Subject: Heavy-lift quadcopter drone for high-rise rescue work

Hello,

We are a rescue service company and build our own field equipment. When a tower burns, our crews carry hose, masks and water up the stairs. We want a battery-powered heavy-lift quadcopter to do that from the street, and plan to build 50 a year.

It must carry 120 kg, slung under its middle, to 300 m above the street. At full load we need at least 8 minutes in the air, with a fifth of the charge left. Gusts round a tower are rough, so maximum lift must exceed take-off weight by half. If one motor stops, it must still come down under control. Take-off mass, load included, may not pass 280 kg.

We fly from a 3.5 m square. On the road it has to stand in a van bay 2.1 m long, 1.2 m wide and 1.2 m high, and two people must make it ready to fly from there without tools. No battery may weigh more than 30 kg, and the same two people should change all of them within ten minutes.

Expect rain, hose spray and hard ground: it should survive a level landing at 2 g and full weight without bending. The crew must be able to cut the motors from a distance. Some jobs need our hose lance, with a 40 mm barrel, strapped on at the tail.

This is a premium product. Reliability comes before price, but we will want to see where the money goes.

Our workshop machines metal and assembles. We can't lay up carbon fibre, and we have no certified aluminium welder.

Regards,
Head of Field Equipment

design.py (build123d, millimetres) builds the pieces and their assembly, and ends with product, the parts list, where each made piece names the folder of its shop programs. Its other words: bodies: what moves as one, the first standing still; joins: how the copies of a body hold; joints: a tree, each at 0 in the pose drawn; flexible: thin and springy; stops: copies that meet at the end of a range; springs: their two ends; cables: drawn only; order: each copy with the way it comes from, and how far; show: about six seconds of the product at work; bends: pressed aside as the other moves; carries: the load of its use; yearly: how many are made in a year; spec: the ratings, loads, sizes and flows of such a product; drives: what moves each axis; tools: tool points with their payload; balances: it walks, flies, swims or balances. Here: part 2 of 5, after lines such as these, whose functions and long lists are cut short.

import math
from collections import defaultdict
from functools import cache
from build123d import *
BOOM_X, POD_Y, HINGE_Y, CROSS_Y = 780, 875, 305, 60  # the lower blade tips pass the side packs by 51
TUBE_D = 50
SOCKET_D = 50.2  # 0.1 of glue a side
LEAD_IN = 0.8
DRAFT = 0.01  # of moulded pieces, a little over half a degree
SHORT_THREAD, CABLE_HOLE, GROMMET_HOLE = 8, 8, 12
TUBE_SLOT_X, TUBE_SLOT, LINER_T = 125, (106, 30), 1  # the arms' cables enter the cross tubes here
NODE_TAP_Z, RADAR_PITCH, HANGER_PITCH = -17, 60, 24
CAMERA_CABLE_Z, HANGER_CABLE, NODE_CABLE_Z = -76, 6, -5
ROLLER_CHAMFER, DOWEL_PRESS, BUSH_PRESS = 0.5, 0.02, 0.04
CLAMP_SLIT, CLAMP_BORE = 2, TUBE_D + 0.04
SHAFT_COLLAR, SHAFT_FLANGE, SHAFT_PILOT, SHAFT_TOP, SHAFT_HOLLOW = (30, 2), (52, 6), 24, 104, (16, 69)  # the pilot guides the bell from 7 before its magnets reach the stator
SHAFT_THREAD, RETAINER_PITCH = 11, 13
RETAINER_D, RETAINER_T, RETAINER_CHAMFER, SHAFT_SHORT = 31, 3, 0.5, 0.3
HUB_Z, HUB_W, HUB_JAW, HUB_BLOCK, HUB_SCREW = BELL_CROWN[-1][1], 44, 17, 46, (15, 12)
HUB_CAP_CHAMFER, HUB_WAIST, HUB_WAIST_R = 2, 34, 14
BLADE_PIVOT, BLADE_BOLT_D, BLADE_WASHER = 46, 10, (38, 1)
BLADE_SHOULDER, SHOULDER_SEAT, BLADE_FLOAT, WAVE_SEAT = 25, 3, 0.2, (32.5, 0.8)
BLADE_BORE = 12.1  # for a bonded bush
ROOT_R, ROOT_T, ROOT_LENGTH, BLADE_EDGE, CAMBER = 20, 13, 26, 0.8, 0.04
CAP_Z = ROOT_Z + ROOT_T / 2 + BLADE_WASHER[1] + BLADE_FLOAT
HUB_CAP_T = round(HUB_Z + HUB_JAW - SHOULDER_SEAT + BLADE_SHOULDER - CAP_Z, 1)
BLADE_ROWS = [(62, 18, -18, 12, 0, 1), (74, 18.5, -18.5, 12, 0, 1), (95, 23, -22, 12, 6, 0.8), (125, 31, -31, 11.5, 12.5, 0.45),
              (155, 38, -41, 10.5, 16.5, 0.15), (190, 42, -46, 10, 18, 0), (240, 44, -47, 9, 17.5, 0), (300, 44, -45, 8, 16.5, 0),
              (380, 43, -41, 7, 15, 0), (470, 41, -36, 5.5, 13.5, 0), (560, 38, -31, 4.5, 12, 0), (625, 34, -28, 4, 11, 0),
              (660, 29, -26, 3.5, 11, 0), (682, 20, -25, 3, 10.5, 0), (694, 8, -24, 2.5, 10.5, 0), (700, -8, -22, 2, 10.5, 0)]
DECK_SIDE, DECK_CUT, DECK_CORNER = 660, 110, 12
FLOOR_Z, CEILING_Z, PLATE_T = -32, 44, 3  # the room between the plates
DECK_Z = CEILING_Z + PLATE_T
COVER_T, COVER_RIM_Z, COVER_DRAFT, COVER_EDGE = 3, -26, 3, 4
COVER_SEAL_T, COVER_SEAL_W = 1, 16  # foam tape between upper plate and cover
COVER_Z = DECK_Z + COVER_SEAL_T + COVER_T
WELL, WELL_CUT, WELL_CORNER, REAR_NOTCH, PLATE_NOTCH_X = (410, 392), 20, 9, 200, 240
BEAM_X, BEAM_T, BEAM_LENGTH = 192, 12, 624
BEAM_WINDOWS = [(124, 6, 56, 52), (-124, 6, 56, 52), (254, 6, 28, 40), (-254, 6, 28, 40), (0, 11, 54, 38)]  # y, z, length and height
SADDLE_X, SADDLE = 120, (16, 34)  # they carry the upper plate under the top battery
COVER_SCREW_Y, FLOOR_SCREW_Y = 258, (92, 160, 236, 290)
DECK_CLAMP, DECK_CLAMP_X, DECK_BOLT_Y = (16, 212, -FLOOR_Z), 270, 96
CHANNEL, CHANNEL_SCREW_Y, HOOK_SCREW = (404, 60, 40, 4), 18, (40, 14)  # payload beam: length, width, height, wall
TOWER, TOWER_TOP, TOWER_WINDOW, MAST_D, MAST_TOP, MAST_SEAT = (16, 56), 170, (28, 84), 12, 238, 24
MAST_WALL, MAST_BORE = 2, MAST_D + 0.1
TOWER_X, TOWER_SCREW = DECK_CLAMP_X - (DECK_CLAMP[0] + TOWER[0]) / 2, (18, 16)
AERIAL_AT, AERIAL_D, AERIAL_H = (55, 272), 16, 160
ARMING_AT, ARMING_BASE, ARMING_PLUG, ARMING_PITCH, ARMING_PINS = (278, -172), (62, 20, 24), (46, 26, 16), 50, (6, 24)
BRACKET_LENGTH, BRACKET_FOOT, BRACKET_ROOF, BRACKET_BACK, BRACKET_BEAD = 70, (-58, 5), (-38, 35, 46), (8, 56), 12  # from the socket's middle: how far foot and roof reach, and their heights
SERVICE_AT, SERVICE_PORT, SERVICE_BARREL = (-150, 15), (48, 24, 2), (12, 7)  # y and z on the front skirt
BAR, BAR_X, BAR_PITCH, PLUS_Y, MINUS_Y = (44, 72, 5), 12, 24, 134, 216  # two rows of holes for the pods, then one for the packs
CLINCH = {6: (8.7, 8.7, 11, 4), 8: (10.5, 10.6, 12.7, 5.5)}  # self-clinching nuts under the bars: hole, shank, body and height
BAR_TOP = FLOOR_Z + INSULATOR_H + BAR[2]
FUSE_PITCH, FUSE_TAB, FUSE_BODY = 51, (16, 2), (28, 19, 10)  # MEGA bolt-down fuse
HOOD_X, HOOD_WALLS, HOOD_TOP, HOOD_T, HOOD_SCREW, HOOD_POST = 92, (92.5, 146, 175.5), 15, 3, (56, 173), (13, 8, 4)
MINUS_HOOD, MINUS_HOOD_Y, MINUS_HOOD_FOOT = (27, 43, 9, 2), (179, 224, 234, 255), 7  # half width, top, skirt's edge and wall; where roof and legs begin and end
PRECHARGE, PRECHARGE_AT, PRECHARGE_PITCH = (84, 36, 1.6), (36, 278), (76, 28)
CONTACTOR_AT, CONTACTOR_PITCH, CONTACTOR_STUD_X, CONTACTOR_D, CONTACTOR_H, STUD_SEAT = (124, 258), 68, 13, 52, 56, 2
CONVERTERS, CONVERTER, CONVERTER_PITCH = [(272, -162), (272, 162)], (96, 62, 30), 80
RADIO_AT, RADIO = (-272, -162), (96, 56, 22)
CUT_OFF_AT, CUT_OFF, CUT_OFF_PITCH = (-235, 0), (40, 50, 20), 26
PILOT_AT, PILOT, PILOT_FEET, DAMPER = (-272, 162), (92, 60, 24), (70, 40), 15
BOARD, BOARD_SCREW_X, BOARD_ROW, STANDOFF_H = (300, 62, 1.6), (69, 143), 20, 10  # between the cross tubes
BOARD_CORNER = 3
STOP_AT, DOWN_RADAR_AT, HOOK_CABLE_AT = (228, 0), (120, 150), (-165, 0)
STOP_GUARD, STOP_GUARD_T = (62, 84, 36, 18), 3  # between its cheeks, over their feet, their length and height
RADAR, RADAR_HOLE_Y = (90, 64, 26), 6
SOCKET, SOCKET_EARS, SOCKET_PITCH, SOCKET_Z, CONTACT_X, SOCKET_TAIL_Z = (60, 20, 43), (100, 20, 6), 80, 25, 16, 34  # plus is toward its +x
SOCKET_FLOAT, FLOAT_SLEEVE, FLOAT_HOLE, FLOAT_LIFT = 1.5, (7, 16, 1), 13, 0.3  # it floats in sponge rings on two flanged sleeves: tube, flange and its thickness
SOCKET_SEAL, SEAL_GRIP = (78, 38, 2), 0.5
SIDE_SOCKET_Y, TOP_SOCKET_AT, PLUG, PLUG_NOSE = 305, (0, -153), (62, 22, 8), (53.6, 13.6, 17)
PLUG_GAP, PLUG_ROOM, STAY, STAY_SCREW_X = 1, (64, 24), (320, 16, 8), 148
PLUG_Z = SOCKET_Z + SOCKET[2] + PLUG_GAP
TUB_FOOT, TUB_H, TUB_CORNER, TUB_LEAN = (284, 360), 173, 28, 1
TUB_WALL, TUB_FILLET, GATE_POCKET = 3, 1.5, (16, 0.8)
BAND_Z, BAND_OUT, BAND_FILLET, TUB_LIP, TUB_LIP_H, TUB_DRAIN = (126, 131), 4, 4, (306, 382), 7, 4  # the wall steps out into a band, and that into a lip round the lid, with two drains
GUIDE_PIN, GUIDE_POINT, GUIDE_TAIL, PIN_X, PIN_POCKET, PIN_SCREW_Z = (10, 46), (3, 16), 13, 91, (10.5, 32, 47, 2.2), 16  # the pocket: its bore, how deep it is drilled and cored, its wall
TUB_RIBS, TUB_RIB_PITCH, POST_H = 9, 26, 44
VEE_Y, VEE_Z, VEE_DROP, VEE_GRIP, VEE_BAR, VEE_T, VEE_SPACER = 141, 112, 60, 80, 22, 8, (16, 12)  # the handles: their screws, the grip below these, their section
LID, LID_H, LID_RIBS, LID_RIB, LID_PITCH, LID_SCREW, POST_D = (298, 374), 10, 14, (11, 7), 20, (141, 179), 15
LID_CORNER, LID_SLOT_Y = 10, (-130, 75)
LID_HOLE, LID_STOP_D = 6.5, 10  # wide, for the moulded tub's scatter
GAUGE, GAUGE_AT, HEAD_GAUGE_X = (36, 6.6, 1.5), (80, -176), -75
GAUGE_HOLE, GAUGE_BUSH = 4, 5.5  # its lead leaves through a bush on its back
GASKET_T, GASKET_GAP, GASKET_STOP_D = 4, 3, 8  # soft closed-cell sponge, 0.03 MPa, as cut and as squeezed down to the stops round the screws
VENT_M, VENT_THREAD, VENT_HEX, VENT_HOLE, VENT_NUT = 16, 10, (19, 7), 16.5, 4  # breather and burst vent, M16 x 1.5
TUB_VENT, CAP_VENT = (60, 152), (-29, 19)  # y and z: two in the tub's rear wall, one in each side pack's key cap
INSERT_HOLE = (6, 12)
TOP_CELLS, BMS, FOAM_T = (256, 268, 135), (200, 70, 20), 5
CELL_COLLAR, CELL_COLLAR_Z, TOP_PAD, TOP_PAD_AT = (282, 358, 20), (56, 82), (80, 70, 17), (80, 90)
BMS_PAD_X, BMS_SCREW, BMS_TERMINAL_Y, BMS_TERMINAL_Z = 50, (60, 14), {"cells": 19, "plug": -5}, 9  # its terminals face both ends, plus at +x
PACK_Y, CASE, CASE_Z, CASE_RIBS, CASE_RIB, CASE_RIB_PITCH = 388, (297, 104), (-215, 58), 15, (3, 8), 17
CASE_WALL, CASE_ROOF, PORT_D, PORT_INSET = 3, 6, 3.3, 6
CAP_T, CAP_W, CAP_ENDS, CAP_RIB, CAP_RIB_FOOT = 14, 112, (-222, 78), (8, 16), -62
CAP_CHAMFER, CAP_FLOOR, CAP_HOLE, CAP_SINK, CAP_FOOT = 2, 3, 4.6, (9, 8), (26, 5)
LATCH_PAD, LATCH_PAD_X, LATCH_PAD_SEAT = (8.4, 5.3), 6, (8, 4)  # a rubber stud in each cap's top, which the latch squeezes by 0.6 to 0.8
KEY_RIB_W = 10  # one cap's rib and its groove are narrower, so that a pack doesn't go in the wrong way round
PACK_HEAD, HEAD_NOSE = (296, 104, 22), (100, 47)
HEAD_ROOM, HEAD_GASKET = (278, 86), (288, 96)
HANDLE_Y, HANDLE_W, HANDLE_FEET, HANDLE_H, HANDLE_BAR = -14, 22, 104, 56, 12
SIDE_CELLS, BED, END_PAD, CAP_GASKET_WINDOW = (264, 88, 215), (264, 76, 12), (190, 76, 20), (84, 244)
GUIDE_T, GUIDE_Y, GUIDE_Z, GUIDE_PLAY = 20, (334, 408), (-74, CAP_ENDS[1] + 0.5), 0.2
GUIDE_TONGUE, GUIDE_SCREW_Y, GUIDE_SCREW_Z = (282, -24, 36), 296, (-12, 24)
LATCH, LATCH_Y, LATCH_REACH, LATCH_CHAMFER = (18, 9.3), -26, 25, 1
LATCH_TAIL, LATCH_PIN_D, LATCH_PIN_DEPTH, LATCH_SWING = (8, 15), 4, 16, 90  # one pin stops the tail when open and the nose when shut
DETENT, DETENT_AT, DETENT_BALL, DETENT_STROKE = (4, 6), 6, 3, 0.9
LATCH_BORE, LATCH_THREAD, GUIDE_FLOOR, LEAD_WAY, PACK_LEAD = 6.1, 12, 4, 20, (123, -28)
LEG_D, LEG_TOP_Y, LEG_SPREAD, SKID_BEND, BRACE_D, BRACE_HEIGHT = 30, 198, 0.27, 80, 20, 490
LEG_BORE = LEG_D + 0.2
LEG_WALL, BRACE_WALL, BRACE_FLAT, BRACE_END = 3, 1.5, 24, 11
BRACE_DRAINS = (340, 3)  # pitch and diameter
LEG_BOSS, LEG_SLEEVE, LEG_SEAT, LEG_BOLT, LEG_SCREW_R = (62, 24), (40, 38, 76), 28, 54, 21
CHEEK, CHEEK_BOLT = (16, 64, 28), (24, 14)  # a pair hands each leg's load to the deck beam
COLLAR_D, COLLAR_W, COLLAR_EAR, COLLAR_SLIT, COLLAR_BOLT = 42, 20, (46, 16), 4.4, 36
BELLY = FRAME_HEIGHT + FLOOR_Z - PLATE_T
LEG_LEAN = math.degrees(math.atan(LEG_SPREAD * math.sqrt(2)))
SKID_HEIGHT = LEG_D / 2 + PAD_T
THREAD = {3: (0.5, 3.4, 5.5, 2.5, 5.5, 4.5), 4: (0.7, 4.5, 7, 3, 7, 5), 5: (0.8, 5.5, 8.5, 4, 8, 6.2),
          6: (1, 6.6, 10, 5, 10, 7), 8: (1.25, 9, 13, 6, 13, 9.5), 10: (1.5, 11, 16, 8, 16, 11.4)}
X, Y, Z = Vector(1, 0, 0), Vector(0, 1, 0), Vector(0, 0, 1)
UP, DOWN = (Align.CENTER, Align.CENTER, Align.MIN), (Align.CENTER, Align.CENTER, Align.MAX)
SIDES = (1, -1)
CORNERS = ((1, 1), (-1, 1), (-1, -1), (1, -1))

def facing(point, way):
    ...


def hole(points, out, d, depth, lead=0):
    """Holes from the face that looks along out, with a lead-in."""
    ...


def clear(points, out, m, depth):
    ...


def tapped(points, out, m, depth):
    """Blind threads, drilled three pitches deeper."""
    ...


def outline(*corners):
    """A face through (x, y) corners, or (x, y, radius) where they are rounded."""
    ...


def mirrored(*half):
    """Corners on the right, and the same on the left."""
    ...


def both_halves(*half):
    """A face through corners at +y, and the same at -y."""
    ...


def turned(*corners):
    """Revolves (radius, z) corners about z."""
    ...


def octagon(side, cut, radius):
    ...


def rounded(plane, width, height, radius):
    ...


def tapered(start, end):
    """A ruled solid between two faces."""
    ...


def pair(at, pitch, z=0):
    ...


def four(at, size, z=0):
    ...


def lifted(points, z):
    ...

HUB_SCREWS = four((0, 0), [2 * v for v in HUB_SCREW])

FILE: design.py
@cache
def make_shaft_retainer():
    """Two screws off the axis: neither hand of rotation can undo them."""
    r, c = RETAINER_D / 2, RETAINER_CHAMFER
    with BuildPart() as retainer:
        turned((0, 0), (r - c, 0), (r, c), (r, RETAINER_T), (0, RETAINER_T))
        clear(pair((0, 0), RETAINER_PITCH), -Z, 5, RETAINER_T)
    return retainer.part


@cache
def make_propeller_hub():
    """The lower jaw for both blades, and the middle block that stops them when they fold."""
    top = CAP_Z - HUB_Z
    with BuildPart() as hub:
        with BuildSketch():
            SlotCenterToCenter(2 * BLADE_PIVOT, HUB_W)
        extrude(amount=HUB_JAW)
        Box(HUB_BLOCK, HUB_W, top, align=UP)
        hole([(0, 0, 0)], -Z, SHAFT_PILOT, top, LEAD_IN)
        clear(HUB_SCREWS, -Z, 6, top)
        hole(pair((0, 0), 2 * BLADE_PIVOT), -Z, 8, HUB_JAW)
        hole(pair((0, 0), 2 * BLADE_PIVOT, HUB_JAW), Z, BLADE_BOLT_D, SHOULDER_SEAT)  # the screw's shoulder, not its thread, takes the blade's pull
    return hub.part


@cache
def make_hub_cap():
    with BuildPart() as cap:
        with BuildSketch():
            SlotCenterToCenter(2 * BLADE_PIVOT, HUB_W)
            with GridLocations(0, HUB_WAIST + 2 * HUB_WAIST_R, 1, 2):
                Circle(HUB_WAIST_R, mode=Mode.SUBTRACT)
        extrude(amount=HUB_CAP_T)
        chamfer(cap.edges().group_by(Axis.Z)[-1], HUB_CAP_CHAMFER)
        clear(HUB_SCREWS, -Z, 6, HUB_CAP_T)
        hole(pair((0, 0), 2 * BLADE_PIVOT), -Z, BLADE_BOLT_D, HUB_CAP_T)
        hole(pair((0, 0), 2 * BLADE_PIVOT), -Z, *WAVE_SEAT)
    return cap.part


def blade_points(row, hand):
    """From the leading to the trailing edge: x, y, height of the camber line, half the thickness."""
    r, lead, trail, thick, twist, blunt = row
    points = []
    for k in range(11):
        s = (1 - math.cos(math.pi * k / 10)) / 2
        foil, full = 2.6 * math.sqrt(s) * (1 - s), math.sqrt(1 - abs(2 * s - 1) ** 3)
        half = (thick - BLADE_EDGE * s) / 2 * (foil + (full - foil) * blunt) + BLADE_EDGE / 2 * s
        y = lead + (trail - lead) * s
        points.append((r - BLADE_PIVOT, hand * y, y * math.tan(math.radians(twist)) + 4 * CAMBER * (lead - trail) * s * (1 - s) * (1 - blunt), half))
    return points


def blade_section(row, hand):
    points = blade_points(row, hand)
    top, low = ([(x, y, z + s * half) for x, y, z, half in points] for s in SIDES)
    steps = list(range(len(points)))
    return Face(Wire([Edge.make_spline(top, parameters=steps), Edge.make_line(top[-1], low[-1]), Edge.make_spline(low, parameters=steps)]))


@cache
def make_blade_ccw():
    """Bought in matched pairs. It turns anticlockwise seen from above; its origin is the pivot."""
    with BuildPart() as blade:
        loft([blade_section(row, 1) for row in BLADE_ROWS])
        with BuildSketch():
            Circle(ROOT_R)
            Rectangle(ROOT_LENGTH, 2 * ROOT_R, align=(Align.MIN, Align.CENTER))
        extrude(amount=ROOT_T / 2, both=True, taper=1.5)
        hole([(0, 0, ROOT_T / 2)], Z, BLADE_BORE, ROOT_T)
    return blade.part


@cache
def make_blade_cw():
    with BuildPart() as blade:
        add(make_blade_ccw())
        mirror(about=Plane.XZ, mode=Mode.REPLACE)
    return blade.part


# ---------------------------------------------------------------- deck

DECK_BOLTS = [(0, y, 0) for y in (-DECK_BOLT_Y, 0, DECK_BOLT_Y)]
COVER_SCREWS = four((0, 0), (2 * BEAM_X, 2 * COVER_SCREW_Y))
FLOOR_SCREWS = [p for y in FLOOR_SCREW_Y for p in four((0, 0), (2 * BEAM_X, 2 * y))]
CHANNEL_SCREWS = four((0, 0), (2 * BEAM_X, 2 * CHANNEL_SCREW_Y))
HOOK_SCREWS = four((0, 0), [2 * v for v in HOOK_SCREW])
LEG_SCREWS = [p for a, b in CORNERS for p in four((a * BEAM_X, b * LEG_TOP_Y), [LEG_SCREW_R * math.sqrt(2)] * 2)]
SIDE_TURNS = {1: Pos(), -1: Rot(0, 0, 180)}


def both_sides(points):
    return [(b * x, b * y, 0) for b in SIDES for x, y, *_ in points]


def bar_holes(y, rows):
    return [(a * BAR_X, y + row * BAR_PITCH, 0) for row in rows for a in SIDES]


BAR_SEATS = [(BAR_X, 0, 0), (-BAR_X, -BAR_PITCH, 0)]  # here a bar's screws go into its two insulators
BAR_NUTS = {6: [(-x, y, 0) for x, y, _ in BAR_SEATS], 8: bar_holes(0, (1,))}
BAR_POSTS = [(x, middle + y, 0) for middle in (PLUS_Y, MINUS_Y) for x, y, _ in BAR_SEATS]
FUSE_POSTS = [(x + math.copysign(FUSE_PITCH, x), y, 0) for x, y, _ in bar_holes(PLUS_Y, (-1, 0))]
HOOD_SCREWS = pair((0, HOOD_SCREW[1]), 2 * HOOD_SCREW[0])
CONTACTORS = pair((0, CONTACTOR_AT[1]), 2 * CONTACTOR_AT[0])  # the side pack's, and the one for this side's half of the top pack
CONTACTOR_TERMINALS = pair((0, 0), 2 * CONTACTOR_STUD_X, CONTACTOR_H + STUD_SEAT)
CONTACTOR_SCREWS = both_sides([p for at in CONTACTORS for p in pair(at, CONTACTOR_PITCH)])
UNIT_SCREWS = [p for at in (*CONVERTERS, RADIO_AT) for p in pair(at, CONVERTER_PITCH)] + pair(CUT_OFF_AT, CUT_OFF_PITCH)
BOARD_SCREWS = [p for x in BOARD_SCREW_X for p in four((0, 0), (2 * x, 2 * CHANNEL_SCREW_Y))]
PRECHARGE_HOLES = four((0, 0), PRECHARGE_PITCH)
PRECHARGE_SCREWS = both_sides(four(PRECHARGE_AT, PRECHARGE_PITCH))
MINUS_HOOD_SCREWS = pair((0, sum(MINUS_HOOD_Y[1:3]) / 2), 2 * (MINUS_HOOD[0] + MINUS_HOOD_FOOT))
TUB_PINS = four((0, 0), (2 * PIN_X, TUB_FOOT[1] - 2 * PIN_POCKET[3] - PIN_POCKET[0]))
SOCKETS = [(0, -SIDE_SOCKET_Y), (0, SIDE_SOCKET_Y), TOP_SOCKET_AT]
AERIALS = [(s * AERIAL_AT[0], s * AERIAL_AT[1], 0) for s in SIDES]
DOWN_RADAR_SCREWS = pair((DOWN_RADAR_AT[0], DOWN_RADAR_AT[1] + RADAR_HOLE_Y), RADAR_PITCH)
DOWN_RADAR_CABLE = (DOWN_RADAR_AT[0], DOWN_RADAR_AT[1] + RADAR_HOLE_Y - NODE_TAP_Z + NODE_CABLE_Z, 0)
PLATE_SIDE = DECK_SIDE - 22
TUBE_NOTCH, GUIDE_NOTCH = (2 * CROSS_Y + TUBE_D + 4, TUBE_D / 2 + 2 - COVER_RIM_Z), (GUIDE_T + 3, GUIDE_TONGUE[2] + 2 - COVER_RIM_Z)  # in the cover's skirt
COVER_HOLES = {4.5: pair(ARMING_AT, ARMING_PITCH), 6: COVER_SCREWS, 9: AERIALS + [ARMING_AT]}
PLATE_SCREWS = four((0, 0), (2 * BEAM_X, 2 * CROSS_Y))
CHEEK_BOLTS = [(0, s * CHEEK_BOLT[0], CHEEK_BOLT[1]) for s in SIDES]
CHEEK_SCREWS = [(x - BEAM_T / 2, y, z) for x, y, z in four((0, 0), [LEG_SCREW_R * math.sqrt(2)] * 2, CHEEK[2]) if x > 0]
STAY_SCREWS = four((0, 0), (2 * STAY_SCREW_X, 2 * SIDE_SOCKET_Y))
BEAM_THREADS = [([(0, s * y, CEILING_Z) for s in SIDES for y in (CROSS_Y, COVER_SCREW_Y)], Z, 5, 13), ([(0, s * y, FLOOR_Z) for s in SIDES for y in FLOOR_SCREW_Y], -Z, 5, 11),
                ([(0, s * CHANNEL_SCREW_Y, FLOOR_Z) for s in SIDES], -Z, 6, 15)]


@cache
def make_lower_plate():
    with BuildPart() as plate:
        extrude(octagon(PLATE_SIDE + 10, DECK_CUT - 2, DECK_CORNER), PLATE_T)
        clear([(s * DECK_CLAMP_X, y, 0) for s in SIDES for _, y, _ in DECK_BOLTS] + CHANNEL_SCREWS + both_sides(BAR_POSTS + FUSE_POSTS), -Z, 6, PLATE_T)
        clear(FLOOR_SCREWS + LEG_SCREWS + CONTACTOR_SCREWS, -Z, 5, PLATE_T)
        clear(UNIT_SCREWS + four(PILOT_AT, PILOT_FEET) + DOWN_RADAR_SCREWS + STAY_SCREWS + both_sides(HOOD_SCREWS + MINUS_HOOD_SCREWS), -Z, 4, PLATE_T)
        clear(BOARD_SCREWS + PRECHARGE_SCREWS, -Z, 3, PLATE_T)
        clear(HOOK_SCREWS, -Z, 8, PLATE_T)
        hole([(*STOP_AT, 0)], -Z, 16.2, PLATE_T)
        hole([(*HOOK_CABLE_AT, 0)], -Z, GROMMET_HOLE, PLATE_T)
        hole([DOWN_RADAR_CABLE], -Z, CABLE_HOLE, PLATE_T)
        with BuildSketch():  # vents and drains under the cross tubes, too narrow for a finger
            with GridLocations(96, 2 * CROSS_Y + 10, 3, 2), GridLocations(0, 14, 1, 3):
                SlotOverall(80, 9)
        extrude(amount=PLATE_T, mode=Mode.SUBTRACT)
    return plate.part


@cache
def make_upper_plate():
    """An unbroken roof over contactors and bus bars: rain runs off it through the rear notch."""
    w, d = (v + 2 * SOCKET_FLOAT for v in SOCKET[:2])
    with BuildPart() as plate:
        extrude(octagon(PLATE_SIDE, DECK_CUT - 2, DECK_CORNER), PLATE_T)
        with BuildSketch():
            with Locations((PLATE_NOTCH_X, 0)):
                RectangleRounded(DECK_SIDE, REAR_NOTCH, WELL_CORNER, align=(Align.MIN, Align.CENTER))
            with Locations(TOP_SOCKET_AT):
                RectangleRounded(w, d, 4)
            with GridLocations(0, 2 * SIDE_SOCKET_Y + d, 1, 2):
                RectangleRounded(w, 2 * d, 4)
            with Locations(ARMING_AT):  # for the screws and leads of arming socket and aerials
                SlotOverall(ARMING_PITCH + 14, 14)
            with Locations(*AERIALS):
                Circle(10)
            with Locations((-262, 0)):
                RectangleRounded(80, 340, 12)
        extrude(amount=PLATE_T, mode=Mode.SUBTRACT)
        clear(COVER_SCREWS + PLATE_SCREWS, -Z, 5, PLATE_T)
        hole(TUB_PINS, -Z, 6.2, PLATE_T)
    return plate.part


def cover_form(wall, foot=0):
    """The deck cover's outside, or less its wall the tool that it is formed on; z = 0 is its rim."""
    height = COVER_Z - COVER_RIM_Z - wall
    draft, cut = height * math.tan(math.radians(COVER_DRAFT)), 2 - math.sqrt(2)
    with BuildPart() as form:
        loft([Pos(0, 0, z) * octagon(DECK_SIDE - 2 * less, DECK_CUT - cut * less, DECK_CORNER + 4 - less) for z, less in ((foot, wall + draft * foot / height), (height, wall + draft))], ruled=True)
        fillet(form.edges().group_by(Axis.Z)[-1], COVER_EDGE + COVER_T - wall)
    return form.part


def service_seat():
    """On the cover's front skirt."""
    y, z = SERVICE_AT[0], SERVICE_AT[1] - COVER_RIM_Z
    return Plane((z * math.tan(math.radians(COVER_DRAFT)) - DECK_SIDE / 2, y, z), x_dir=Y, z_dir=-X.rotate(Axis.Y, COVER_DRAFT))


def well():
    """The cover's opening round the top battery, open to the rear."""
    w, d = WELL[0] / 2, WELL[1] / 2
    return both_halves((DECK_SIDE, REAR_NOTCH / 2), (w, REAR_NOTCH / 2, WELL_CORNER), (w, d - WELL_CUT, WELL_CORNER), (w - WELL_CUT, d, WELL_CORNER),
                       (WELL_CUT - w, d, WELL_CORNER), (-w, d - WELL_CUT, WELL_CORNER))


def socket_grip(at):
    """A seal's window, a little smaller than the socket that it hugs."""
    return Pos(*at) * rounded(Plane.XY, *(v - 2 * SEAL_GRIP for v in SOCKET[:2]), 4 - SEAL_GRIP)


@cache
def make_cover_seal():
    """Closed-cell tape, adhesive on both faces: it bonds the cover to the upper plate all round the well, and hugs both side sockets.."""
    w, d, notch = (v / 2 + COVER_SEAL_W for v in (*WELL, REAR_NOTCH))
    edge, tongue, r = PLATE_SIDE / 2, SOCKET_SEAL[0] / 2, 4
    with BuildPart() as seal:
        extrude(both_halves((edge, notch, r), (w, notch, r), (w, d, WELL_CUT), (tongue, d, r), (tongue, edge, r), (-tongue, edge, r), (-tongue, d, r), (-w, d, WELL_CUT)), COVER_SEAL_T)
        extrude([well(), *(socket_grip(at) for at in SOCKETS[:2])], COVER_SEAL_T, mode=Mode.SUBTRACT)
    return seal.part


@cache
def make_socket_seal():
    """Under the upper plate, it hugs the top battery's socket.."""
    with BuildPart() as seal:
        extrude(rounded(Plane.XY, *SOCKET_SEAL[:2], 8), SOCKET_SEAL[2])
        extrude(socket_grip((0, 0)), SOCKET_SEAL[2], mode=Mode.SUBTRACT)
    return seal.part

@cache
def make_deck_cover():
    height = COVER_Z - COVER_RIM_Z
    with BuildPart() as cover:
        add(cover_form(0))
        add(cover_form(COVER_T), mode=Mode.SUBTRACT)
        extrude(well(), height, mode=Mode.SUBTRACT)
        with Locations((-DECK_SIDE / 2, 0, 0)):
            Box(30, *TUBE_NOTCH, align=UP, mode=Mode.SUBTRACT)
        with GridLocations(2 * GUIDE_X + GUIDE_T, DECK_SIDE, 2, 2):
            Box(GUIDE_NOTCH[0], 30, GUIDE_NOTCH[1], align=UP, mode=Mode.SUBTRACT)
        with BuildSketch(Plane.XY.offset(height)):
            with Locations(*SOCKETS[:2]):
                RectangleRounded(SOCKET[0] + 10, SOCKET[1] + 6, WELL_CORNER)
        extrude(amount=-COVER_T - 1, mode=Mode.SUBTRACT)
        for d, points in COVER_HOLES.items():
            hole(lifted(points, height), Z, d, COVER_T + 1)
        seat = service_seat()
        hole([seat.origin], seat.z_dir, SERVICE_BARREL[0] + 0.5, COVER_T + 1)
    return cover.part


@cache
def make_deck_beam():
    """Bonded round both cross tubes, it carries the plates, two legs, two pack guides and the payload beam."""
    middle = (FLOOR_Z + CEILING_Z) / 2
    with BuildPart() as beam:
        with BuildSketch(Plane.YZ):
            with Locations((0, middle)):
                RectangleRounded(BEAM_LENGTH, CEILING_Z - FLOOR_Z, 4)
            for y, z, length, height in BEAM_WINDOWS:
                with Locations((y, z)):
                    RectangleRounded(length, height, 8, mode=Mode.SUBTRACT)
        extrude(amount=BEAM_T / 2, both=True)
        hole([(BEAM_T / 2, s * CROSS_Y, 0) for s in SIDES], X, SOCKET_D, BEAM_T, LEAD_IN)
        clear([(BEAM_T / 2, s * LEG_TOP_Y + y, FLOOR_Z + z) for s in SIDES for _, y, z in CHEEK_BOLTS], X, 6, BEAM_T)
        clear([(BEAM_T / 2, s * GUIDE_SCREW_Y, z) for s in SIDES for z in GUIDE_SCREW_Z], X, 6, BEAM_T)
        for thread in BEAM_THREADS:
            tapped(*thread)
    return beam.part


@cache
def make_leg_cheek():
    """Bolted to the deck beam's side at x = 0."""
    t, length, h = CHEEK
    with BuildPart() as cheek:
        extrude(Plane.YZ * outline(*mirrored((length / 2, 0), (length / 2, h, 6))), t)
        clear([(t, y, z) for _, y, z in CHEEK_BOLTS], X, 6, t)
        clear(CHEEK_SCREWS, Z, 5, h)
    return cheek.part


@cache
def make_plate_saddle():
    """Rides on a cross tube, whose axis is x.."""
    t, w = SADDLE
    with BuildPart() as saddle:
        with BuildSketch(Plane.YZ):
            add(outline(*mirrored((w / 2, 0), (w / 2, CEILING_Z, 3))))
            Circle(SOCKET_D / 2, mode=Mode.SUBTRACT)
            Rectangle(2 * w, TUBE_SLOT[1] + 10, mode=Mode.SUBTRACT)
        extrude(amount=t / 2, both=True)
    return saddle.part


@cache
def make_deck_clamp():
    """Two slit collars in one, on the cross tubes."""
    t, length, h = DECK_CLAMP
    with BuildPart() as clamp:
        with BuildSketch(Plane.YZ):
            RectangleRounded(length, 2 * h, 4)
            with GridLocations(length, 0, 2, 1):
                Rectangle(length - 2 * CROSS_Y, CLAMP_SLIT, mode=Mode.SUBTRACT)
        extrude(amount=t / 2, both=True)
        hole([(t / 2, s * CROSS_Y, 0) for s in SIDES], X, CLAMP_BORE, t, LEAD_IN)
        clear(lifted(DECK_BOLTS, h), Z, 6, 2 * h)
        hole([(t / 2, s * TOWER_SCREW[0], TOWER_SCREW[1]) for s in SIDES], X, 5, t)
    return clamp.part


@cache
def make_payload_beam():
    length, w, h, wall = CHANNEL
    with BuildPart() as beam:
        Box(length, w, h, align=DOWN)
        with Locations((0, 0, -wall)):
            Box(length, w - 2 * wall, h, align=DOWN, mode=Mode.SUBTRACT)
        clear(CHANNEL_SCREWS, Z, 6, wall)
        clear(HOOK_SCREWS, Z, 8, wall)
        clear(BOARD_SCREWS, Z, 3, wall)
        hole([(*HOOK_CABLE_AT, 0)], Z, GROMMET_HOLE, wall)
    return beam.part


@cache
def make_socket_stay():
    """Stands under a side socket and takes the push of the pack's plug. Drawn flat: y is up.."""
    length, foot, t = STAY
    top, w = SOCKET_Z - FLOOR_Z, SOCKET_EARS[0] / 2
    with BuildPart() as stay:
        extrude(outline(*mirrored((length / 2, 0, 2), (length / 2, foot, 4), (w + 24, foot, 20), (w + 2, top, 2))), t)
        extrude(rounded(Plane.XY.shift_origin((0, top / 2, 0)), SOCKET[0], top - 24, 8), t, mode=Mode.SUBTRACT)
        hole(pair((0, 0), 2 * STAY_SCREW_X, t / 2), -Y, 4, foot)
        tapped(pair((0, top), SOCKET_PITCH, t / 2), Y, 5, 11)
    return stay.part


@cache
def make_bus_bar():
    """Each side has one for plus and one for minus, both well clear of the carbon tubes.."""
    with BuildPart() as bar:
        extrude(rounded(Plane.XY, *BAR[:2], 4), BAR[2])
        clear(BAR_SEATS, -Z, 6, BAR[2])
        for m, points in BAR_NUTS.items():
            hole(points, -Z, CLINCH[m][0], BAR[2])
    return bar.part


@cache
def make_fuse_hood():
    """Covers a plus bar with its fuses, and walls it off from the cross tube and the minus bar. The left one carries the top socket.."""
    top, (post, well, foot) = HOOD_TOP - FLOOR_Z, HOOD_POST
    bosses = pair((0, -TOP_SOCKET_AT[1]), SOCKET_PITCH, top)
    with BuildPart() as hood:
        with Locations((0, (HOOD_WALLS[0] + HOOD_WALLS[-1]) / 2, top)):
            Box(2 * HOOD_X, HOOD_WALLS[-1] - HOOD_WALLS[0] + HOOD_T, HOOD_T, align=DOWN)
        with Locations(*[(0, y) for y in HOOD_WALLS]):
            Box(2 * HOOD_X, HOOD_T, top, align=UP)
        with Locations((0, HOOD_WALLS[1])):
            Box(BAR[0] + 4, HOOD_T, BAR_TOP - FLOOR_Z + 2, align=UP, mode=Mode.SUBTRACT)
        with Locations(*HOOD_SCREWS):
            Cylinder(post / 2, top, align=UP)
        with Locations(*bosses):  # as wide as the socket's ears, which slide on them
            Cylinder(SOCKET_EARS[1] / 2, SOCKET_Z - HOOD_TOP, align=UP)
        hole(lifted(HOOD_SCREWS, top), Z, well, top - foot)
        clear(HOOD_SCREWS, -Z, 4, foot)
        hole(lifted(bosses, SOCKET_Z - FLOOR_Z), Z, INSERT_HOLE[0], INSERT_HOLE[1] - 1)
    return hood.part


@cache
def make_minus_hood():
    """Goes on over a minus bar once that is wired: the pods' leads leave under its skirts, the feeds through its ends.."""
    (w, top, edge, t), (start, leg, heel, end) = MINUS_HOOD, MINUS_HOOD_Y
    top, edge = top - FLOOR_Z, edge - FLOOR_Z
    with BuildPart() as hood:
        with Locations((0, (start + end) / 2, top)):
            Box(2 * w, end - start, t, align=DOWN)
        for s in SIDES:
            extrude(Plane.YZ.offset(s * (w - t / 2)) * outline((start, top), (start, edge), (leg, edge, 8), (leg, 0), (heel, 0), (heel, top)), t / 2, both=True)
        with Locations(*MINUS_HOOD_SCREWS):
            Box(2 * MINUS_HOOD_FOOT, heel - leg, HOOD_POST[2], align=UP)
        clear(MINUS_HOOD_SCREWS, -Z, 4, HOOD_POST[2])
    return hood.part


@cache
def make_stop_guard():
    """Two low cheeks fend a sling off the stop button. Its head stands 5 above them when latched, with 16 for the fingers at each and both ends open.."""
    (gap, foot, length, h), t = STOP_GUARD, STOP_GUARD_T
    with BuildPart() as guard:
        turned((length / 2 - 5, 0), (foot / 2, 0), (foot / 2, t), (gap / 2 + t, h, 1), (gap / 2, h, 1), (gap / 2, t, 2), (length / 2 - 5, t))
        Box(length, foot, h, align=UP, mode=Mode.INTERSECT)
    return guard.part


@cache
def make_arming_bracket():
    """Stands on the deck cover. Its roof keeps rain and knocks off the arming plug, which pulls out toward -y."""
    (toe, foot), (nose, ceiling, roof), (t, tab), bead = BRACKET_FOOT, BRACKET_ROOF, BRACKET_BACK, BRACKET_BEAD
    wall = ARMING_BASE[1] / 2 + 2
    with BuildPart() as bracket:
        side = outline((wall + t, 0), (wall + t, tab, 3), (wall, tab, 3), (wall, roof, 3), (nose, roof, 6), (nose, ceiling, 4), (wall, ceiling, 2), (wall, foot, 1.5),
                       (toe + bead, foot, 2), (toe + bead - 2, bead - 2, 3), (toe, bead - 2, 5), (toe, 0))
        extrude(Plane.YZ * side, BRACKET_LENGTH / 2, both=True)
        clear(pair((0, 0), ARMING_PITCH), -Z, 4, foot)
        hole([(0, 0, 0)], -Z, CABLE_HOLE, foot)
    return bracket.part


@cache
def make_mast_tower():
    t, w = TOWER
    window_top = TOWER_TOP - MAST_SEAT - 6
    with BuildPart() as tower:
        with BuildSketch(Plane.YZ):
            add(outline(*mirrored((w / 2, 4, 4), (w / 2, TOWER_TOP, 6))))
            with Locations((0, window_top)):
                RectangleRounded(*TOWER_WINDOW, 10, align=(Align.CENTER, Align.MAX), mode=Mode.SUBTRACT)
        extrude(amount=t / 2, both=True)
        clear([(t / 2, s * TOWER_SCREW[0], TOWER_SCREW[1]) for s in SIDES], X, 5, t)
        hole([(0, 0, TOWER_TOP)], Z, MAST_BORE, MAST_SEAT)
        with Locations((0, 0, TOWER_TOP - MAST_SEAT)):  # the drill's point
            Cone(0, MAST_BORE / 2, 0.3 * MAST_BORE, align=DOWN, mode=Mode.SUBTRACT)
        hole([(0, 0, TOWER_TOP)], Z, HANGER_CABLE, TOWER_TOP - window_top + 2)
    return tower.part


@cache
def make_mast():
    with BuildPart() as mast:
        Cylinder(MAST_D / 2, MAST_TOP - TOWER_TOP + MAST_SEAT, align=UP)
        hole([(0, 0, 0)], -Z, MAST_D - 2 * MAST_WALL, MAST_TOP)
    return mast.part


@cache
def make_distribution_board():
    with BuildPart() as board:
        extrude(rounded(Plane.XY, *BOARD[:2], BOARD_CORNER), BOARD[2])
        hole(BOARD_SCREWS, -Z, 3.2, BOARD[2])
    return board.part


@cache
def make_precharge_board():
    """Across each side pack's contactor: it charges that side's bars through a resistor, and reports their voltage.."""
    with BuildPart() as board:
        extrude(rounded(Plane.XY, *PRECHARGE[:2], BOARD_CORNER), PRECHARGE[2])
        hole(PRECHARGE_HOLES, -Z, 3.2, PRECHARGE[2])
    return board.part


# ---------------------------------------------------------------- batteries

LID_SCREWS = four((0, 0), [2 * v for v in LID_SCREW])
PORTS = [(s * (CASE[1] / 2 - PORT_INSET), z) for s in SIDES for z in (CASE_Z[0] + PORT_INSET, CASE_Z[1] - CASE_ROOF - PORT_INSET + CASE_WALL)]
HANDLE_SCREWS = pair((0, HANDLE_Y), 2 * HANDLE_FEET)
PACK_LEADS = pair((0, PACK_LEAD[1]), 2 * PACK_LEAD[0])
HEAD_TOP = CASE_Z[1] + PACK_HEAD[2]
GUIDE_X = BEAM_X - BEAM_T / 2 - GUIDE_T
LATCH_PIN_AT = (GUIDE_T / 2 - (LATCH_TAIL[0] + LATCH_PIN_D) / 2, LATCH_Y + (LATCH[0] + LATCH_PIN_D) / 2, GUIDE_Z[1])
DETENT_SEAT = (GUIDE_T / 2 - DETENT_AT, LATCH_Y - DETENT_AT, GUIDE_Z[1])
LATCH_HOLES = [(LATCH_PIN_AT, LATCH_PIN_D, LATCH_PIN_DEPTH), (DETENT_SEAT, *DETENT)]
LID_GAUGE = (*GAUGE_AT, LID_H - LID_RIB[1])
BMS_SCREWS = pair((0, BMS_SCREW[1]), 2 * BMS_SCREW[0])
HEAD_GAUGE = (HEAD_GAUGE_X, PACK_HEAD[1] / 2 - 14, PACK_HEAD[2] - GAUGE[2])


def tub_out(z):
    """How far the tub's wall stands out at a height, from its foot."""
    return z * math.tan(math.radians(TUB_LEAN)) + BAND_OUT * (z >= BAND_Z[1])


def tub_wall(way, along, z):
    """A place on the outside of the wall that looks along way, with its x square to that wall and its z up it."""
    out = abs(way.dot(Vector(*TUB_FOOT))) / 2 + tub_out(z)
    return Location(Plane((0, 0, 0), x_dir=way, z_dir=Z)) * Pos(out, along, z) * Rot(0, TUB_LEAN, 0)


def tub_form(wall):
    """The tub's outside, or less its wall the room in it."""
    sections = []
    for z, rise in ((0, wall), (BAND_Z[0], wall / 3), (BAND_Z[1], wall / 3), (TUB_H, wall)):
        out = tub_out(z) + tub_out(rise) - wall
        sections.append(rounded(Plane.XY.offset(z + rise), TUB_FOOT[0] + 2 * out, TUB_FOOT[1] + 2 * out, TUB_CORNER + out))
    with BuildPart() as form:
        loft(sections, ruled=True)
        fillet([e for e in form.edges() if e.bounding_box().size.Z < 0.01 and BAND_Z[0] - 1 < e.center().Z < TUB_H - 1], BAND_FILLET)
        fillet(form.edges().group_by(Axis.Z)[0], TUB_FILLET + TUB_WALL - wall)
    return form.part


def plug_tower(wall, low):
    """Round the socket and the plug, under the tub: the pocket, or with a wall what covers it.."""
    seat = PLUG_Z - DECK_Z
    steps = ((*PLUG_ROOM, seat + wall), (PLUG[0] + 0.1, PLUG[1] + 0.1, seat + PLUG[2] + (not wall)))
    return [Pos(*TOP_SOCKET_AT) * tapered(*[rounded(Plane.XY.offset(z), w + 2 * wall + more, d + 2 * wall + more - k, 2 + wall)
                                            for z, more in ((low, 2 * DRAFT * (top - low)), (top, 0))]) for k, (w, d, top) in zip((0, 0.05), steps)]


def tub_lip(wall):
    """The lip round the lid, or less its wall the room in it."""
    low, top = TUB_H - TUB_WALL + wall, TUB_H + TUB_LIP_H + wall
    return tapered(*[rounded(Plane.XY.offset(z), *(v - 2 * (wall + less) for v in TUB_LIP), LID_CORNER + 4 - wall - less) for z, less in ((low, 0.2), (top, 0))])


@cache
def tub_outside():
    with BuildPart() as tub:
        add(tub_form(0))
        add(tub_lip(0))
        rib = tapered(*[Pos(0, TUB_FOOT[1] / 2 + tub_out(z) - BAND_OUT * (z >= BAND_Z[1]), z) * outline(*mirrored((w / 2, -1), (w / 2, high)))
                        for z, w, high in ((8, 2, 1.5), (BAND_Z[1], 4.5, 2))])
        for turn in SIDE_TURNS.values():
            add([turn * Pos((k - TUB_RIBS // 2) * TUB_RIB_PITCH, 0) * rib for k in range(TUB_RIBS)])
        with Locations(*lifted(LID_SCREWS, TUB_H)):  # corner posts
            Cone(POST_D / 2 - 1, POST_D / 2, POST_H, align=DOWN)
        add(plug_tower(0, -1), mode=Mode.SUBTRACT)
        with Locations(*TUB_PINS):  # cored, and then drilled to size
            Cone(PIN_POCKET[0] / 2 - 0.1, PIN_POCKET[0] / 2 - 0.55, PIN_POCKET[2], align=UP, mode=Mode.SUBTRACT)
        Cone(GATE_POCKET[0] / 2 + 2, GATE_POCKET[0] / 2, GATE_POCKET[1], align=UP, mode=Mode.SUBTRACT)
    return tub.part


@cache
def tub_inside():
    with BuildPart() as room:
        add(tub_form(TUB_WALL))
        add(plug_tower(TUB_WALL, 1), mode=Mode.SUBTRACT)
        fillet(room.faces().sort_by(Axis.Z)[0].inner_wires().edges(), TUB_FILLET)
        d, _, depth, wall = PIN_POCKET
        with Locations(*TUB_PINS):  # round the guide pins' pockets, against the side walls
            Cone(d / 2 + wall + 0.2, d / 2 + wall - 0.3, depth + wall, align=UP, mode=Mode.SUBTRACT)
        add(tub_lip(TUB_WALL))
        with Locations(*lifted(LID_SCREWS, TUB_H)):  # for heat-set inserts M5
            Cylinder(INSERT_HOLE[0] / 2, INSERT_HOLE[1], align=DOWN)
        with Locations(*lifted(LID_SCREWS, TUB_H - INSERT_HOLE[1])):  # the posts are cored out below them
            Cone(INSERT_HOLE[0] / 2 - 0.4, INSERT_HOLE[0] / 2, POST_H - INSERT_HOLE[1] - TUB_WALL, align=DOWN)
    return room.part


TUB_VENTS = [tub_wall(X, s * TUB_VENT[0], TUB_VENT[1]) for s in SIDES]
VEE_SEATS = [tub_wall(X * s, 0, VEE_Z) for s in SIDES]
VEE_SCREWS = [(0, s * VEE_Y, 0) for s in SIDES]
PIN_SCREWS = [(x, math.copysign(TUB_FOOT[1] / 2 + tub_out(PIN_SCREW_Z + 5), y), PIN_SCREW_Z) for x, y, _ in TUB_PINS]
# the holes that are drilled in the tub's walls: where, the way out, and diameter
TUB_HOLES = [*((seat.position, seat.x_axis.direction, VENT_HOLE) for seat in TUB_VENTS),
             *(((seat * Pos(p)).position, seat.x_axis.direction, THREAD[6][1]) for seat in VEE_SEATS for p in VEE_SCREWS),
             *((Vector(p), Y * math.copysign(1, p[1]), LID_HOLE) for p in PIN_SCREWS),
             *((Vector(0, s * TUB_LIP[1] / 2, TUB_H + TUB_DRAIN / 2), Y * s, TUB_DRAIN) for s in SIDES)]


@cache
def make_battery_tub():
    d, depth, *_ = PIN_POCKET
    with BuildPart() as tub:
        add(tub_outside())
        add(tub_inside(), mode=Mode.SUBTRACT)
        hole(TUB_PINS, -Z, d, depth)
        with Locations(*lifted(TUB_PINS, depth)):  # the drill's point
            Cone(d / 2, 0, 0.3 * d, align=UP, mode=Mode.SUBTRACT)
        for at, out, size in TUB_HOLES:
            hole([at + out], out, size, TUB_WALL + 3)
    return tub.part


@cache
def make_vee_handle():
    """On each end of the top battery. Drawn flat: y is up, from its two screws."""
    with BuildPart() as handle:
        with BuildSketch():
            with BuildLine() as middle:
                FilletPolyline(*mirrored((VEE_Y, 0), (VEE_GRIP / 2, -VEE_DROP)), radius=2 * VEE_BAR)
            add(Face(middle.wire().offset_2d(VEE_BAR / 2)))
            Rectangle(2 * VEE_Y + VEE_SPACER[0], 3 * VEE_DROP, mode=Mode.INTERSECT)  # flush with the spacers
        extrude(amount=VEE_T, dir=Z)
        clear(pair((0, 0), 2 * VEE_Y), -Z, 6, VEE_T)
    return handle.part


def guide_pin_profile():
    """From the point to the tail's end; z = 0 is the upper plate's top."""
    (d, h), (tip, taper) = GUIDE_PIN, GUIDE_POINT
    return [(tip / 2, h), (d / 2, h - taper), (d / 2, 0), (3, 0), (3, 0.6 - GUIDE_TAIL), (2.4, -GUIDE_TAIL)]


@cache
def make_guide_pin():
    """Four of them, in pockets under the top battery, centre it 9 before it reaches its socket."""
    with BuildPart() as pin:
        turned((0, GUIDE_PIN[1]), *guide_pin_profile(), (0, -GUIDE_TAIL))
        hole([(GUIDE_PIN[0] / 2, 0, PIN_SCREW_Z)], X, 5, GUIDE_PIN[0])
    return pin.part


@cache
def make_battery_lid():
    """The ribs cool the switching transistors of the management board beneath."""
    deck = LID_H - LID_RIB[1]
    with BuildPart() as lid:
        extrude(rounded(Plane.XY, *LID, LID_CORNER), deck)
        with BuildSketch(Plane.XY.offset(deck)):
            with GridLocations(LID_PITCH, 0, LID_RIBS, 1):
                RectangleRounded(LID_RIB[0], LID[1] - 8, 2)
            with Locations((-LID_PITCH * (LID_RIBS - 1) / 2, sum(LID_SLOT_Y) / 2)):  # the long slot along the front edge
                Rectangle(LID_PITCH, LID_SLOT_Y[1] - LID_SLOT_Y[0], mode=Mode.SUBTRACT)
            with Locations(GAUGE_AT):  # two ribs end short of the charge gauge
                Rectangle(2 * LID_PITCH, 3 * GAUGE[1], mode=Mode.SUBTRACT)
        extrude(amount=LID_RIB[1])
        with Locations(*LID_SCREWS):  # these stop on the inserts
            Cylinder(LID_STOP_D / 2, GASKET_GAP, align=DOWN)
        hole(lifted(LID_SCREWS, deck), Z, LID_HOLE, deck + GASKET_GAP)
        hole([LID_GAUGE], Z, GAUGE_HOLE, deck)
    return lid.part


@cache
def make_lid_gasket():
    mouth = tub_out(TUB_H) - TUB_WALL - 1
    with BuildPart() as gasket:
        with BuildSketch():
            RectangleRounded(*LID, LID_CORNER)
            RectangleRounded(TUB_FOOT[0] + 2 * mouth, TUB_FOOT[1] + 2 * mouth, TUB_CORNER + mouth, mode=Mode.SUBTRACT)
        extrude(amount=GASKET_T)
        hole(LID_SCREWS, -Z, LID_STOP_D, GASKET_T)
    return gasket.part


@cache
def make_cap_gasket():
    """Drawn flat: x is outward and y is up."""
    with BuildPart() as gasket:
        with BuildSketch():
            with Locations((0, sum(CASE_Z) / 2)):
                RectangleRounded(CASE[1], CASE_Z[1] - CASE_Z[0], 4)
                RectangleRounded(*CAP_GASKET_WINDOW, 8, mode=Mode.SUBTRACT)
        extrude(amount=GASKET_T)
        hole([(y, z, 0) for y, z in PORTS], -Z, GASKET_STOP_D, GASKET_T)
    return gasket.part


def case_section():
    """The extrusion: y outward and z, with ribs on the outer face and a screw port in each corner."""
    w, (low, top) = CASE[1] / 2, CASE_Z
    with BuildSketch() as section:
        add(outline(*mirrored((w, low, 4), (w, top, 4))))
        with Locations((w, (low + top) / 2)):
            with GridLocations(0, CASE_RIB_PITCH, 1, CASE_RIBS):
                RectangleRounded(2 * CASE_RIB[0], CASE_RIB[1], 1)
        add(outline(*mirrored((w - CASE_WALL, low + CASE_WALL), (w - CASE_WALL, top - CASE_ROOF))), mode=Mode.SUBTRACT)
        for y, z in PORTS:
            inward = math.degrees(math.atan2(-math.copysign(1, z), -math.copysign(1, y)))
            with Locations(Location((y, z, 0), inward)):
                Circle(PORT_D / 2 + CASE_WALL + 0.35)
                Circle(PORT_D / 2, mode=Mode.SUBTRACT)
                Polygon((0, 0), (6, -3), (6, 3), align=None, mode=Mode.SUBTRACT)
    return section.sketch


@cache
def make_pack_case():
    with BuildPart() as case:
        extrude(Plane.YZ * case_section(), CASE[0] / 2, both=True, dir=X)
        hole(lifted(HANDLE_SCREWS, CASE_Z[1]), Z, 5, CASE_ROOF)
        clear(lifted(BMS_SCREWS, CASE_Z[1]), Z, 4, CASE_ROOF)  # two screws draw the management board up to the roof
        hole(lifted(PACK_LEADS, CASE_Z[1]), Z, LEAD_WAY, CASE_ROOF)  # the leads to the plug
    return case.part


def latch_pad_seat(hand):
    return Vector(LATCH_PAD_X, hand * LATCH_Y, CAP_ENDS[1])


def pack_cap(rib, hand):
    """Closes the case's +x end; its rib slides in the guide. x = 0 is its inner face."""
    (low, top), (foot, arch) = CAP_ENDS, CAP_FOOT
    with BuildPart() as cap:
        w = CAP_W / 2
        extrude(Plane.YZ * outline(*mirrored((w - foot - arch, low + arch, 9), (w - foot, low, 6), (w, low, 8), (w, top, 8))), CAP_T)
        chamfer(cap.edges().group_by(Axis.X)[-1], CAP_CHAMFER)
        for s in SIDES:  # sunk panels leave a bumper all round
            extrude(rounded(Plane.YZ.offset(CAP_T).shift_origin((CAP_T, s * 29, (low + top) / 2 - 10)), 34, top - low - 70, 6), CAP_FLOOR - CAP_T, mode=Mode.SUBTRACT)
        w, c = rib / 2, 3
        extrude(Plane.YZ.offset(CAP_T - 3) * outline(*mirrored((w - c, CAP_RIB_FOOT), (w, CAP_RIB_FOOT + 2 * c), (w, top - 8))), CAP_RIB[0] + 3)
        with Locations(*[facing((0, y, z), -X) for y, z in PORTS]):  # these stop on the case
            Cylinder(GASKET_STOP_D / 2, GASKET_GAP, align=UP)
        hole([(CAP_T, y, z) for y, z in PORTS], X, CAP_HOLE, CAP_T + GASKET_GAP)
        hole([(CAP_T, y, z) for y, z in PORTS], X, *CAP_SINK)
        hole([latch_pad_seat(hand)], Z, *LATCH_PAD_SEAT)
    return cap.part


@cache
def make_pack_cap():
    return pack_cap(CAP_RIB[1], 1)


@cache
def make_pack_key_cap():
    with BuildPart() as cap:
        add(pack_cap(KEY_RIB_W, -1))
        hole([(CAP_FLOOR, *CAP_VENT)], X, VENT_HOLE, CAP_FLOOR)
    return cap.part


@cache
def make_pack_head():
    """Sealed to the case all round its leads, it reaches over the deck with the plug. z = 0 is the case's top."""
    length, w, h = PACK_HEAD
    nose, plug_y = -w / 2 - HEAD_NOSE[1], SIDE_SOCKET_Y - PACK_Y
    seat, roof = PLUG_Z - CASE_Z[1], h - 4
    with BuildPart() as head:
        extrude(outline(*mirrored((length / 2, w / 2, 8), (length / 2, -w / 2, 8), (HEAD_NOSE[0] / 2, -w / 2, 6), (HEAD_NOSE[0] / 2 - 8, nose, 8))), h)
        chamfer(head.edges().group_by(Axis.Z)[-1], 2)
        extrude(rounded(Plane.XY, *HEAD_ROOM, 5), roof, mode=Mode.SUBTRACT)
        extrude(rounded(Plane.XY, *(v + 1 for v in HEAD_GASKET), 8), GASKET_GAP, mode=Mode.SUBTRACT)
        with Locations((0, plug_y, seat)):  # the leads' tunnel
            Box(PLUG[0] - 8, -plug_y, roof - seat, align=(Align.CENTER, Align.MIN, Align.MIN), mode=Mode.SUBTRACT)
        with Locations(*HANDLE_SCREWS):
            Cylinder(9, roof, align=UP)
        with Locations((0, plug_y, 0)):
            Box(*PLUG_ROOM, seat, align=UP, mode=Mode.SUBTRACT)
            Box(PLUG[0] + 0.4, PLUG[1] + 0.4, seat + PLUG[2], align=UP, mode=Mode.SUBTRACT)
        with BuildSketch(Plane.XY.offset(h)):  # the finger dish and the charge gauge's strip
            with Locations((0, HANDLE_Y + 4)):
                RectangleRounded(150, 52, 10)
            with Locations((0, HEAD_GAUGE[1])):
                SlotOverall(200, 7)
        extrude(amount=-GAUGE[2], mode=Mode.SUBTRACT)
        hole([HEAD_GAUGE], Z, GAUGE_HOLE, h - roof)
        clear(HANDLE_SCREWS, -Z, 5, h)
    return head.part


@cache
def make_head_gasket():
    with BuildPart() as gasket:
        with BuildSketch():
            RectangleRounded(*HEAD_GASKET, 8)
            RectangleRounded(*HEAD_ROOM, 5, mode=Mode.SUBTRACT)
        extrude(amount=GASKET_T)
    return gasket.part


@cache
def make_pack_handle():
    foot, bar = HANDLE_FEET, HANDLE_BAR
    with BuildPart() as handle:
        outer = [(foot + 12, 0), (foot + 12, bar, 4), (foot - 12, bar, 9), (foot - 40, HANDLE_H, 16)]
        inner = [(foot - 47, HANDLE_H - bar, 9), (foot - 19, 0)]
        extrude(Plane.XZ * outline(*mirrored(*outer), *[(-x, *rest) for x, *rest in reversed(inner)], *inner), HANDLE_W / 2, both=True)
        clear(pair((0, 0), 2 * foot, bar), Z, 5, bar)
    return handle.part


def pack_guide(rib):
    """Its groove, on the face at x = 0, takes the pack's rib; its tongue is bolted to the deck beam. y = 0 is the pack's middle."""
    near, far = (y - PACK_Y for y in GUIDE_Y)
    root, low, high = GUIDE_TONGUE[0] - PACK_Y, *GUIDE_TONGUE[1:]
    w, r = rib / 2 + GUIDE_PLAY, 5.5
    with BuildPart() as guide:
        extrude(Plane.YZ * outline((root, low, 5), (near, low, r), (near + 20, GUIDE_Z[0], 8), (far, GUIDE_Z[0], 8), (far, GUIDE_Z[1]), (near, GUIDE_Z[1], 4), (near, high, r), (root, high, 5)), GUIDE_T)
        groove = outline(*mirrored((w, CAP_RIB_FOOT, 3.2), (w, GUIDE_Z[1] - 4), (w + 1.5, GUIDE_Z[1]), (w + 1.5, GUIDE_Z[1] + 1)))
        extrude(Plane.YZ * groove, CAP_RIB[0], mode=Mode.SUBTRACT)
        extrude(rounded(Plane.YZ.shift_origin((0, -32, 12)), 26, 76, 8), GUIDE_T - GUIDE_FLOOR, mode=Mode.SUBTRACT)  # lightening
        hole([(0, GUIDE_SCREW_Y - PACK_Y, z) for z in GUIDE_SCREW_Z], -X, 6, GUIDE_T)
        tapped([(GUIDE_T / 2, LATCH_Y, GUIDE_Z[1])], Z, 5, LATCH_THREAD)
        for at, d, depth in LATCH_HOLES:
            hole([at], Z, d - DOWEL_PRESS, depth)
            with Locations(Vector(at) - Z * depth):  # the drill's point
                Cone(0, d / 2 - 0.1, 0.3 * d, align=DOWN, mode=Mode.SUBTRACT)
    return guide.part


@cache
def make_pack_guide_right():
    return pack_guide(CAP_RIB[1])


@cache
def make_pack_guide_left():
    with BuildPart() as guide:
        add(pack_guide(KEY_RIB_W))
        mirror(about=Plane.YZ, mode=Mode.REPLACE)
    return guide.part


@cache
def make_pack_latch():
    """A turn-button, its nose toward +y. A sprung ball drops into one dimple when it is shut, and into the other when it is open."""
    (w, t), (tail, reach) = LATCH, LATCH_TAIL
    with BuildPart() as latch:
        with BuildSketch() as plan:
            add(outline(*mirrored((w / 2, 0), (w / 2, LATCH_REACH, 6))))
            Circle(w / 2)
            add(outline(*mirrored((tail / 2, -reach, 2), (tail / 2, 0))))
            fillet([v for v in plan.vertices() if abs(abs(v.X) - tail / 2) < 0.01 and -w / 2 < v.Y < 0], 2)
        extrude(amount=t)
        rims = latch.edges().group_by(Axis.Z)
        chamfer(rims[0] + rims[-1], LATCH_CHAMFER)  # the lower one rides up on the cap's rubber stud
        hole([(0, 0, t)], Z, LATCH_BORE, t)
        hole(pair((0, DETENT_AT), 2 * DETENT_AT), -Z, DETENT_BALL, DETENT_BALL / 2)
    return latch.part


@cache
def make_cell_foam():
    with BuildPart() as foam:
        extrude(rounded(Plane.XY, TOP_CELLS[0] - 6, SIDE_CELLS[2] - 10, 6), FOAM_T)
    return foam.part


@cache
def make_cell_bed():
    """Keeps a side pack's pouches off the case's screw ports."""
    with BuildPart() as bed:
        extrude(rounded(Plane.XY, *BED[:2], 6), BED[2])
    return bed.part

@cache
def make_end_pad():
    """Squeezed between a side pack's cells and its cap.."""
    with BuildPart() as pad:
        extrude(rounded(Plane.XY, *END_PAD[:2], 6), END_PAD[2])
    return pad.part


@cache
def make_top_bed():
    with BuildPart() as bed:
        extrude(rounded(Plane.XY, *TOP_CELLS[:2], 6), FOAM_T)
    return bed.part


@cache
def make_cell_collar():
    """Wedges the top battery's cells in the tub."""
    with BuildPart() as collar:
        with BuildSketch():
            RectangleRounded(*CELL_COLLAR[:2], TUB_CORNER - TUB_WALL)
            Rectangle(*TOP_CELLS[:2], mode=Mode.SUBTRACT)
            with Locations(TOP_SOCKET_AT):
                SlotOverall(PLUG[0], 16, mode=Mode.SUBTRACT)
        extrude(amount=CELL_COLLAR[2])
    return collar.part


@cache
def make_top_pad():
    """On top of the cells: under each management board, and in pairs under the top battery's lid.."""
    with BuildPart() as pad:
        extrude(rounded(Plane.XY, *TOP_PAD[:2], 6), TOP_PAD[2])
    return pad.part


# ---------------------------------------------------------------- landing gear

def leg_point(a, b, height):
    """The axis of the leg in corner a, b, at a height above the floor."""
    out = LEG_SPREAD * (BELLY - height)
    return Vector(a * (BEAM_X + out), b * (LEG_TOP_Y + out), height)


def leg_way(a, b):
    return Vector(a * LEG_SPREAD, b * LEG_SPREAD, -1).normalized()


SKID_MIDDLE = Vector(0, leg_point(1, 1, SKID_HEIGHT).Y, SKID_HEIGHT)


def skid_corners():
    """The skid on the +y side, from its middle: two tops and two bends."""
    tops = [leg_point(a, 1, BELLY) + leg_way(a, 1) * LEG_SEAT - SKID_MIDDLE for a in (-1, 1)]
    return [tops[0], *(leg_point(a, 1, SKID_HEIGHT) - SKID_MIDDLE for a in (-1, 1)), tops[1]]


def leg_bolt(a, b):
    """The middle and the axis of the cross bolt in a leg."""
    return leg_point(a, b, BELLY) + leg_way(a, b) * LEG_BOLT, Vector(-b, a, 0).normalized()


@cache
def make_skid_frame():
    corners = skid_corners()
    with BuildPart() as skid:
        with BuildLine() as path:
            FilletPolyline(*corners, radius=SKID_BEND)
        with BuildSketch(Plane(corners[0], z_dir=leg_way(-1, 1))):
            Circle(LEG_D / 2)
            Circle(LEG_D / 2 - LEG_WALL, mode=Mode.SUBTRACT)
        sweep(path=path.wire())
        for a in SIDES:
            at, way = leg_bolt(a, 1)
            clear([at - SKID_MIDDLE + way * LEG_D], way, 5, 2 * LEG_D)
    return skid.part


def socket_face():
    """The leg socket's slanted face, which lies under the deck."""
    return Plane.XY.rotated((0, LEG_LEAN, 0))


@cache
def make_leg_socket():
    """The leg runs down -z."""
    d, flats, length = LEG_SLEEVE
    with BuildPart() as socket:
        Cylinder(LEG_BOSS[0] / 2, 2 * LEG_BOSS[1])
        split(bisect_by=socket_face(), keep=Keep.BOTTOM)
        with BuildSketch(Plane.XY.offset(-LEG_BOSS[1])):
            Circle(d / 2)
            Rectangle(d + 2, flats, mode=Mode.INTERSECT)
        extrude(amount=LEG_BOSS[1] - length)
        hole([(0, 0, -length)], -Z, LEG_BORE, length - LEG_SEAT, LEAD_IN)
        clear([(0, flats / 2, -LEG_BOLT)], Y, 5, flats)
        tapped([socket_face().from_local_coords(Vector(LEG_SCREW_R, 0, 0).rotate(Axis.Z, a)) for a in range(0, 360, 90)], socket_face().z_dir, 5, 10.5)
    return socket.part


@cache
def make_brace_collar():
    reach, w = COLLAR_EAR
    with BuildPart() as collar:
        with BuildSketch() as ring:
            Circle(COLLAR_D / 2)
            Rectangle(reach, w, align=(Align.MIN, Align.CENTER))
            fillet([v for v in ring.vertices() if abs(abs(v.Y) - w / 2) < 0.01 and v.X < reach - 1], 2.5)
            Circle(LEG_D / 2, mode=Mode.SUBTRACT)
            Rectangle(reach, COLLAR_SLIT, align=(Align.MIN, Align.CENTER), mode=Mode.SUBTRACT)
        extrude(amount=COLLAR_W / 2, both=True)
        clear([(COLLAR_BOLT, w / 2, 0)], Y, 6, w)
    return collar.part


def collar_place(a, b):
    """On the leg, its ears toward the other skid."""
    way = leg_way(a, b)
    inward = (Y * -b - way * way.dot(Y * -b)).normalized()
    return Plane(leg_point(a, b, BRACE_HEIGHT), x_dir=inward, z_dir=way)


BRACE_PITCH = 2 * collar_place(1, 1).from_local_coords((COLLAR_BOLT, 0, 0)).Y


@cache
def make_skid_brace():
    """A tube along x with both ends pressed flat."""
    end, r, width = BRACE_PITCH / 2 + BRACE_END, BRACE_D / 2, math.pi * (BRACE_D - BRACE_WALL) / 2 + BRACE_WALL
    flat, whole = end - BRACE_FLAT, end - BRACE_FLAT - 1.2 * BRACE_D
    with BuildPart() as brace:
        Cylinder(r, 2 * whole, rotation=(0, 90, 0))
        for s in SIDES:
            with BuildSketch(Plane.YZ.offset(s * whole)):
                Circle(r)
            with BuildSketch(Plane.YZ.offset(s * flat)) as shut:
                SlotOverall(width, 2 * BRACE_WALL)
            loft()
            extrude(shut.sketch, s * BRACE_FLAT)
            with BuildSketch(Plane.YZ.offset(s * whole)):
                Circle(r - BRACE_WALL)
            with BuildSketch(Plane.YZ.offset(s * (flat - 1))):
                SlotOverall(width - 3 * BRACE_WALL, 0.6)
            loft(mode=Mode.SUBTRACT)
        Cylinder(r - BRACE_WALL, 2 * whole, rotation=(0, 90, 0), mode=Mode.SUBTRACT)
        hole(pair((0, 0), BRACE_DRAINS[0], -r), -Z, BRACE_DRAINS[1], r)
        clear(pair((0, 0), BRACE_PITCH, BRACE_WALL), Z, 6, 2 * BRACE_WALL)
    return brace.part
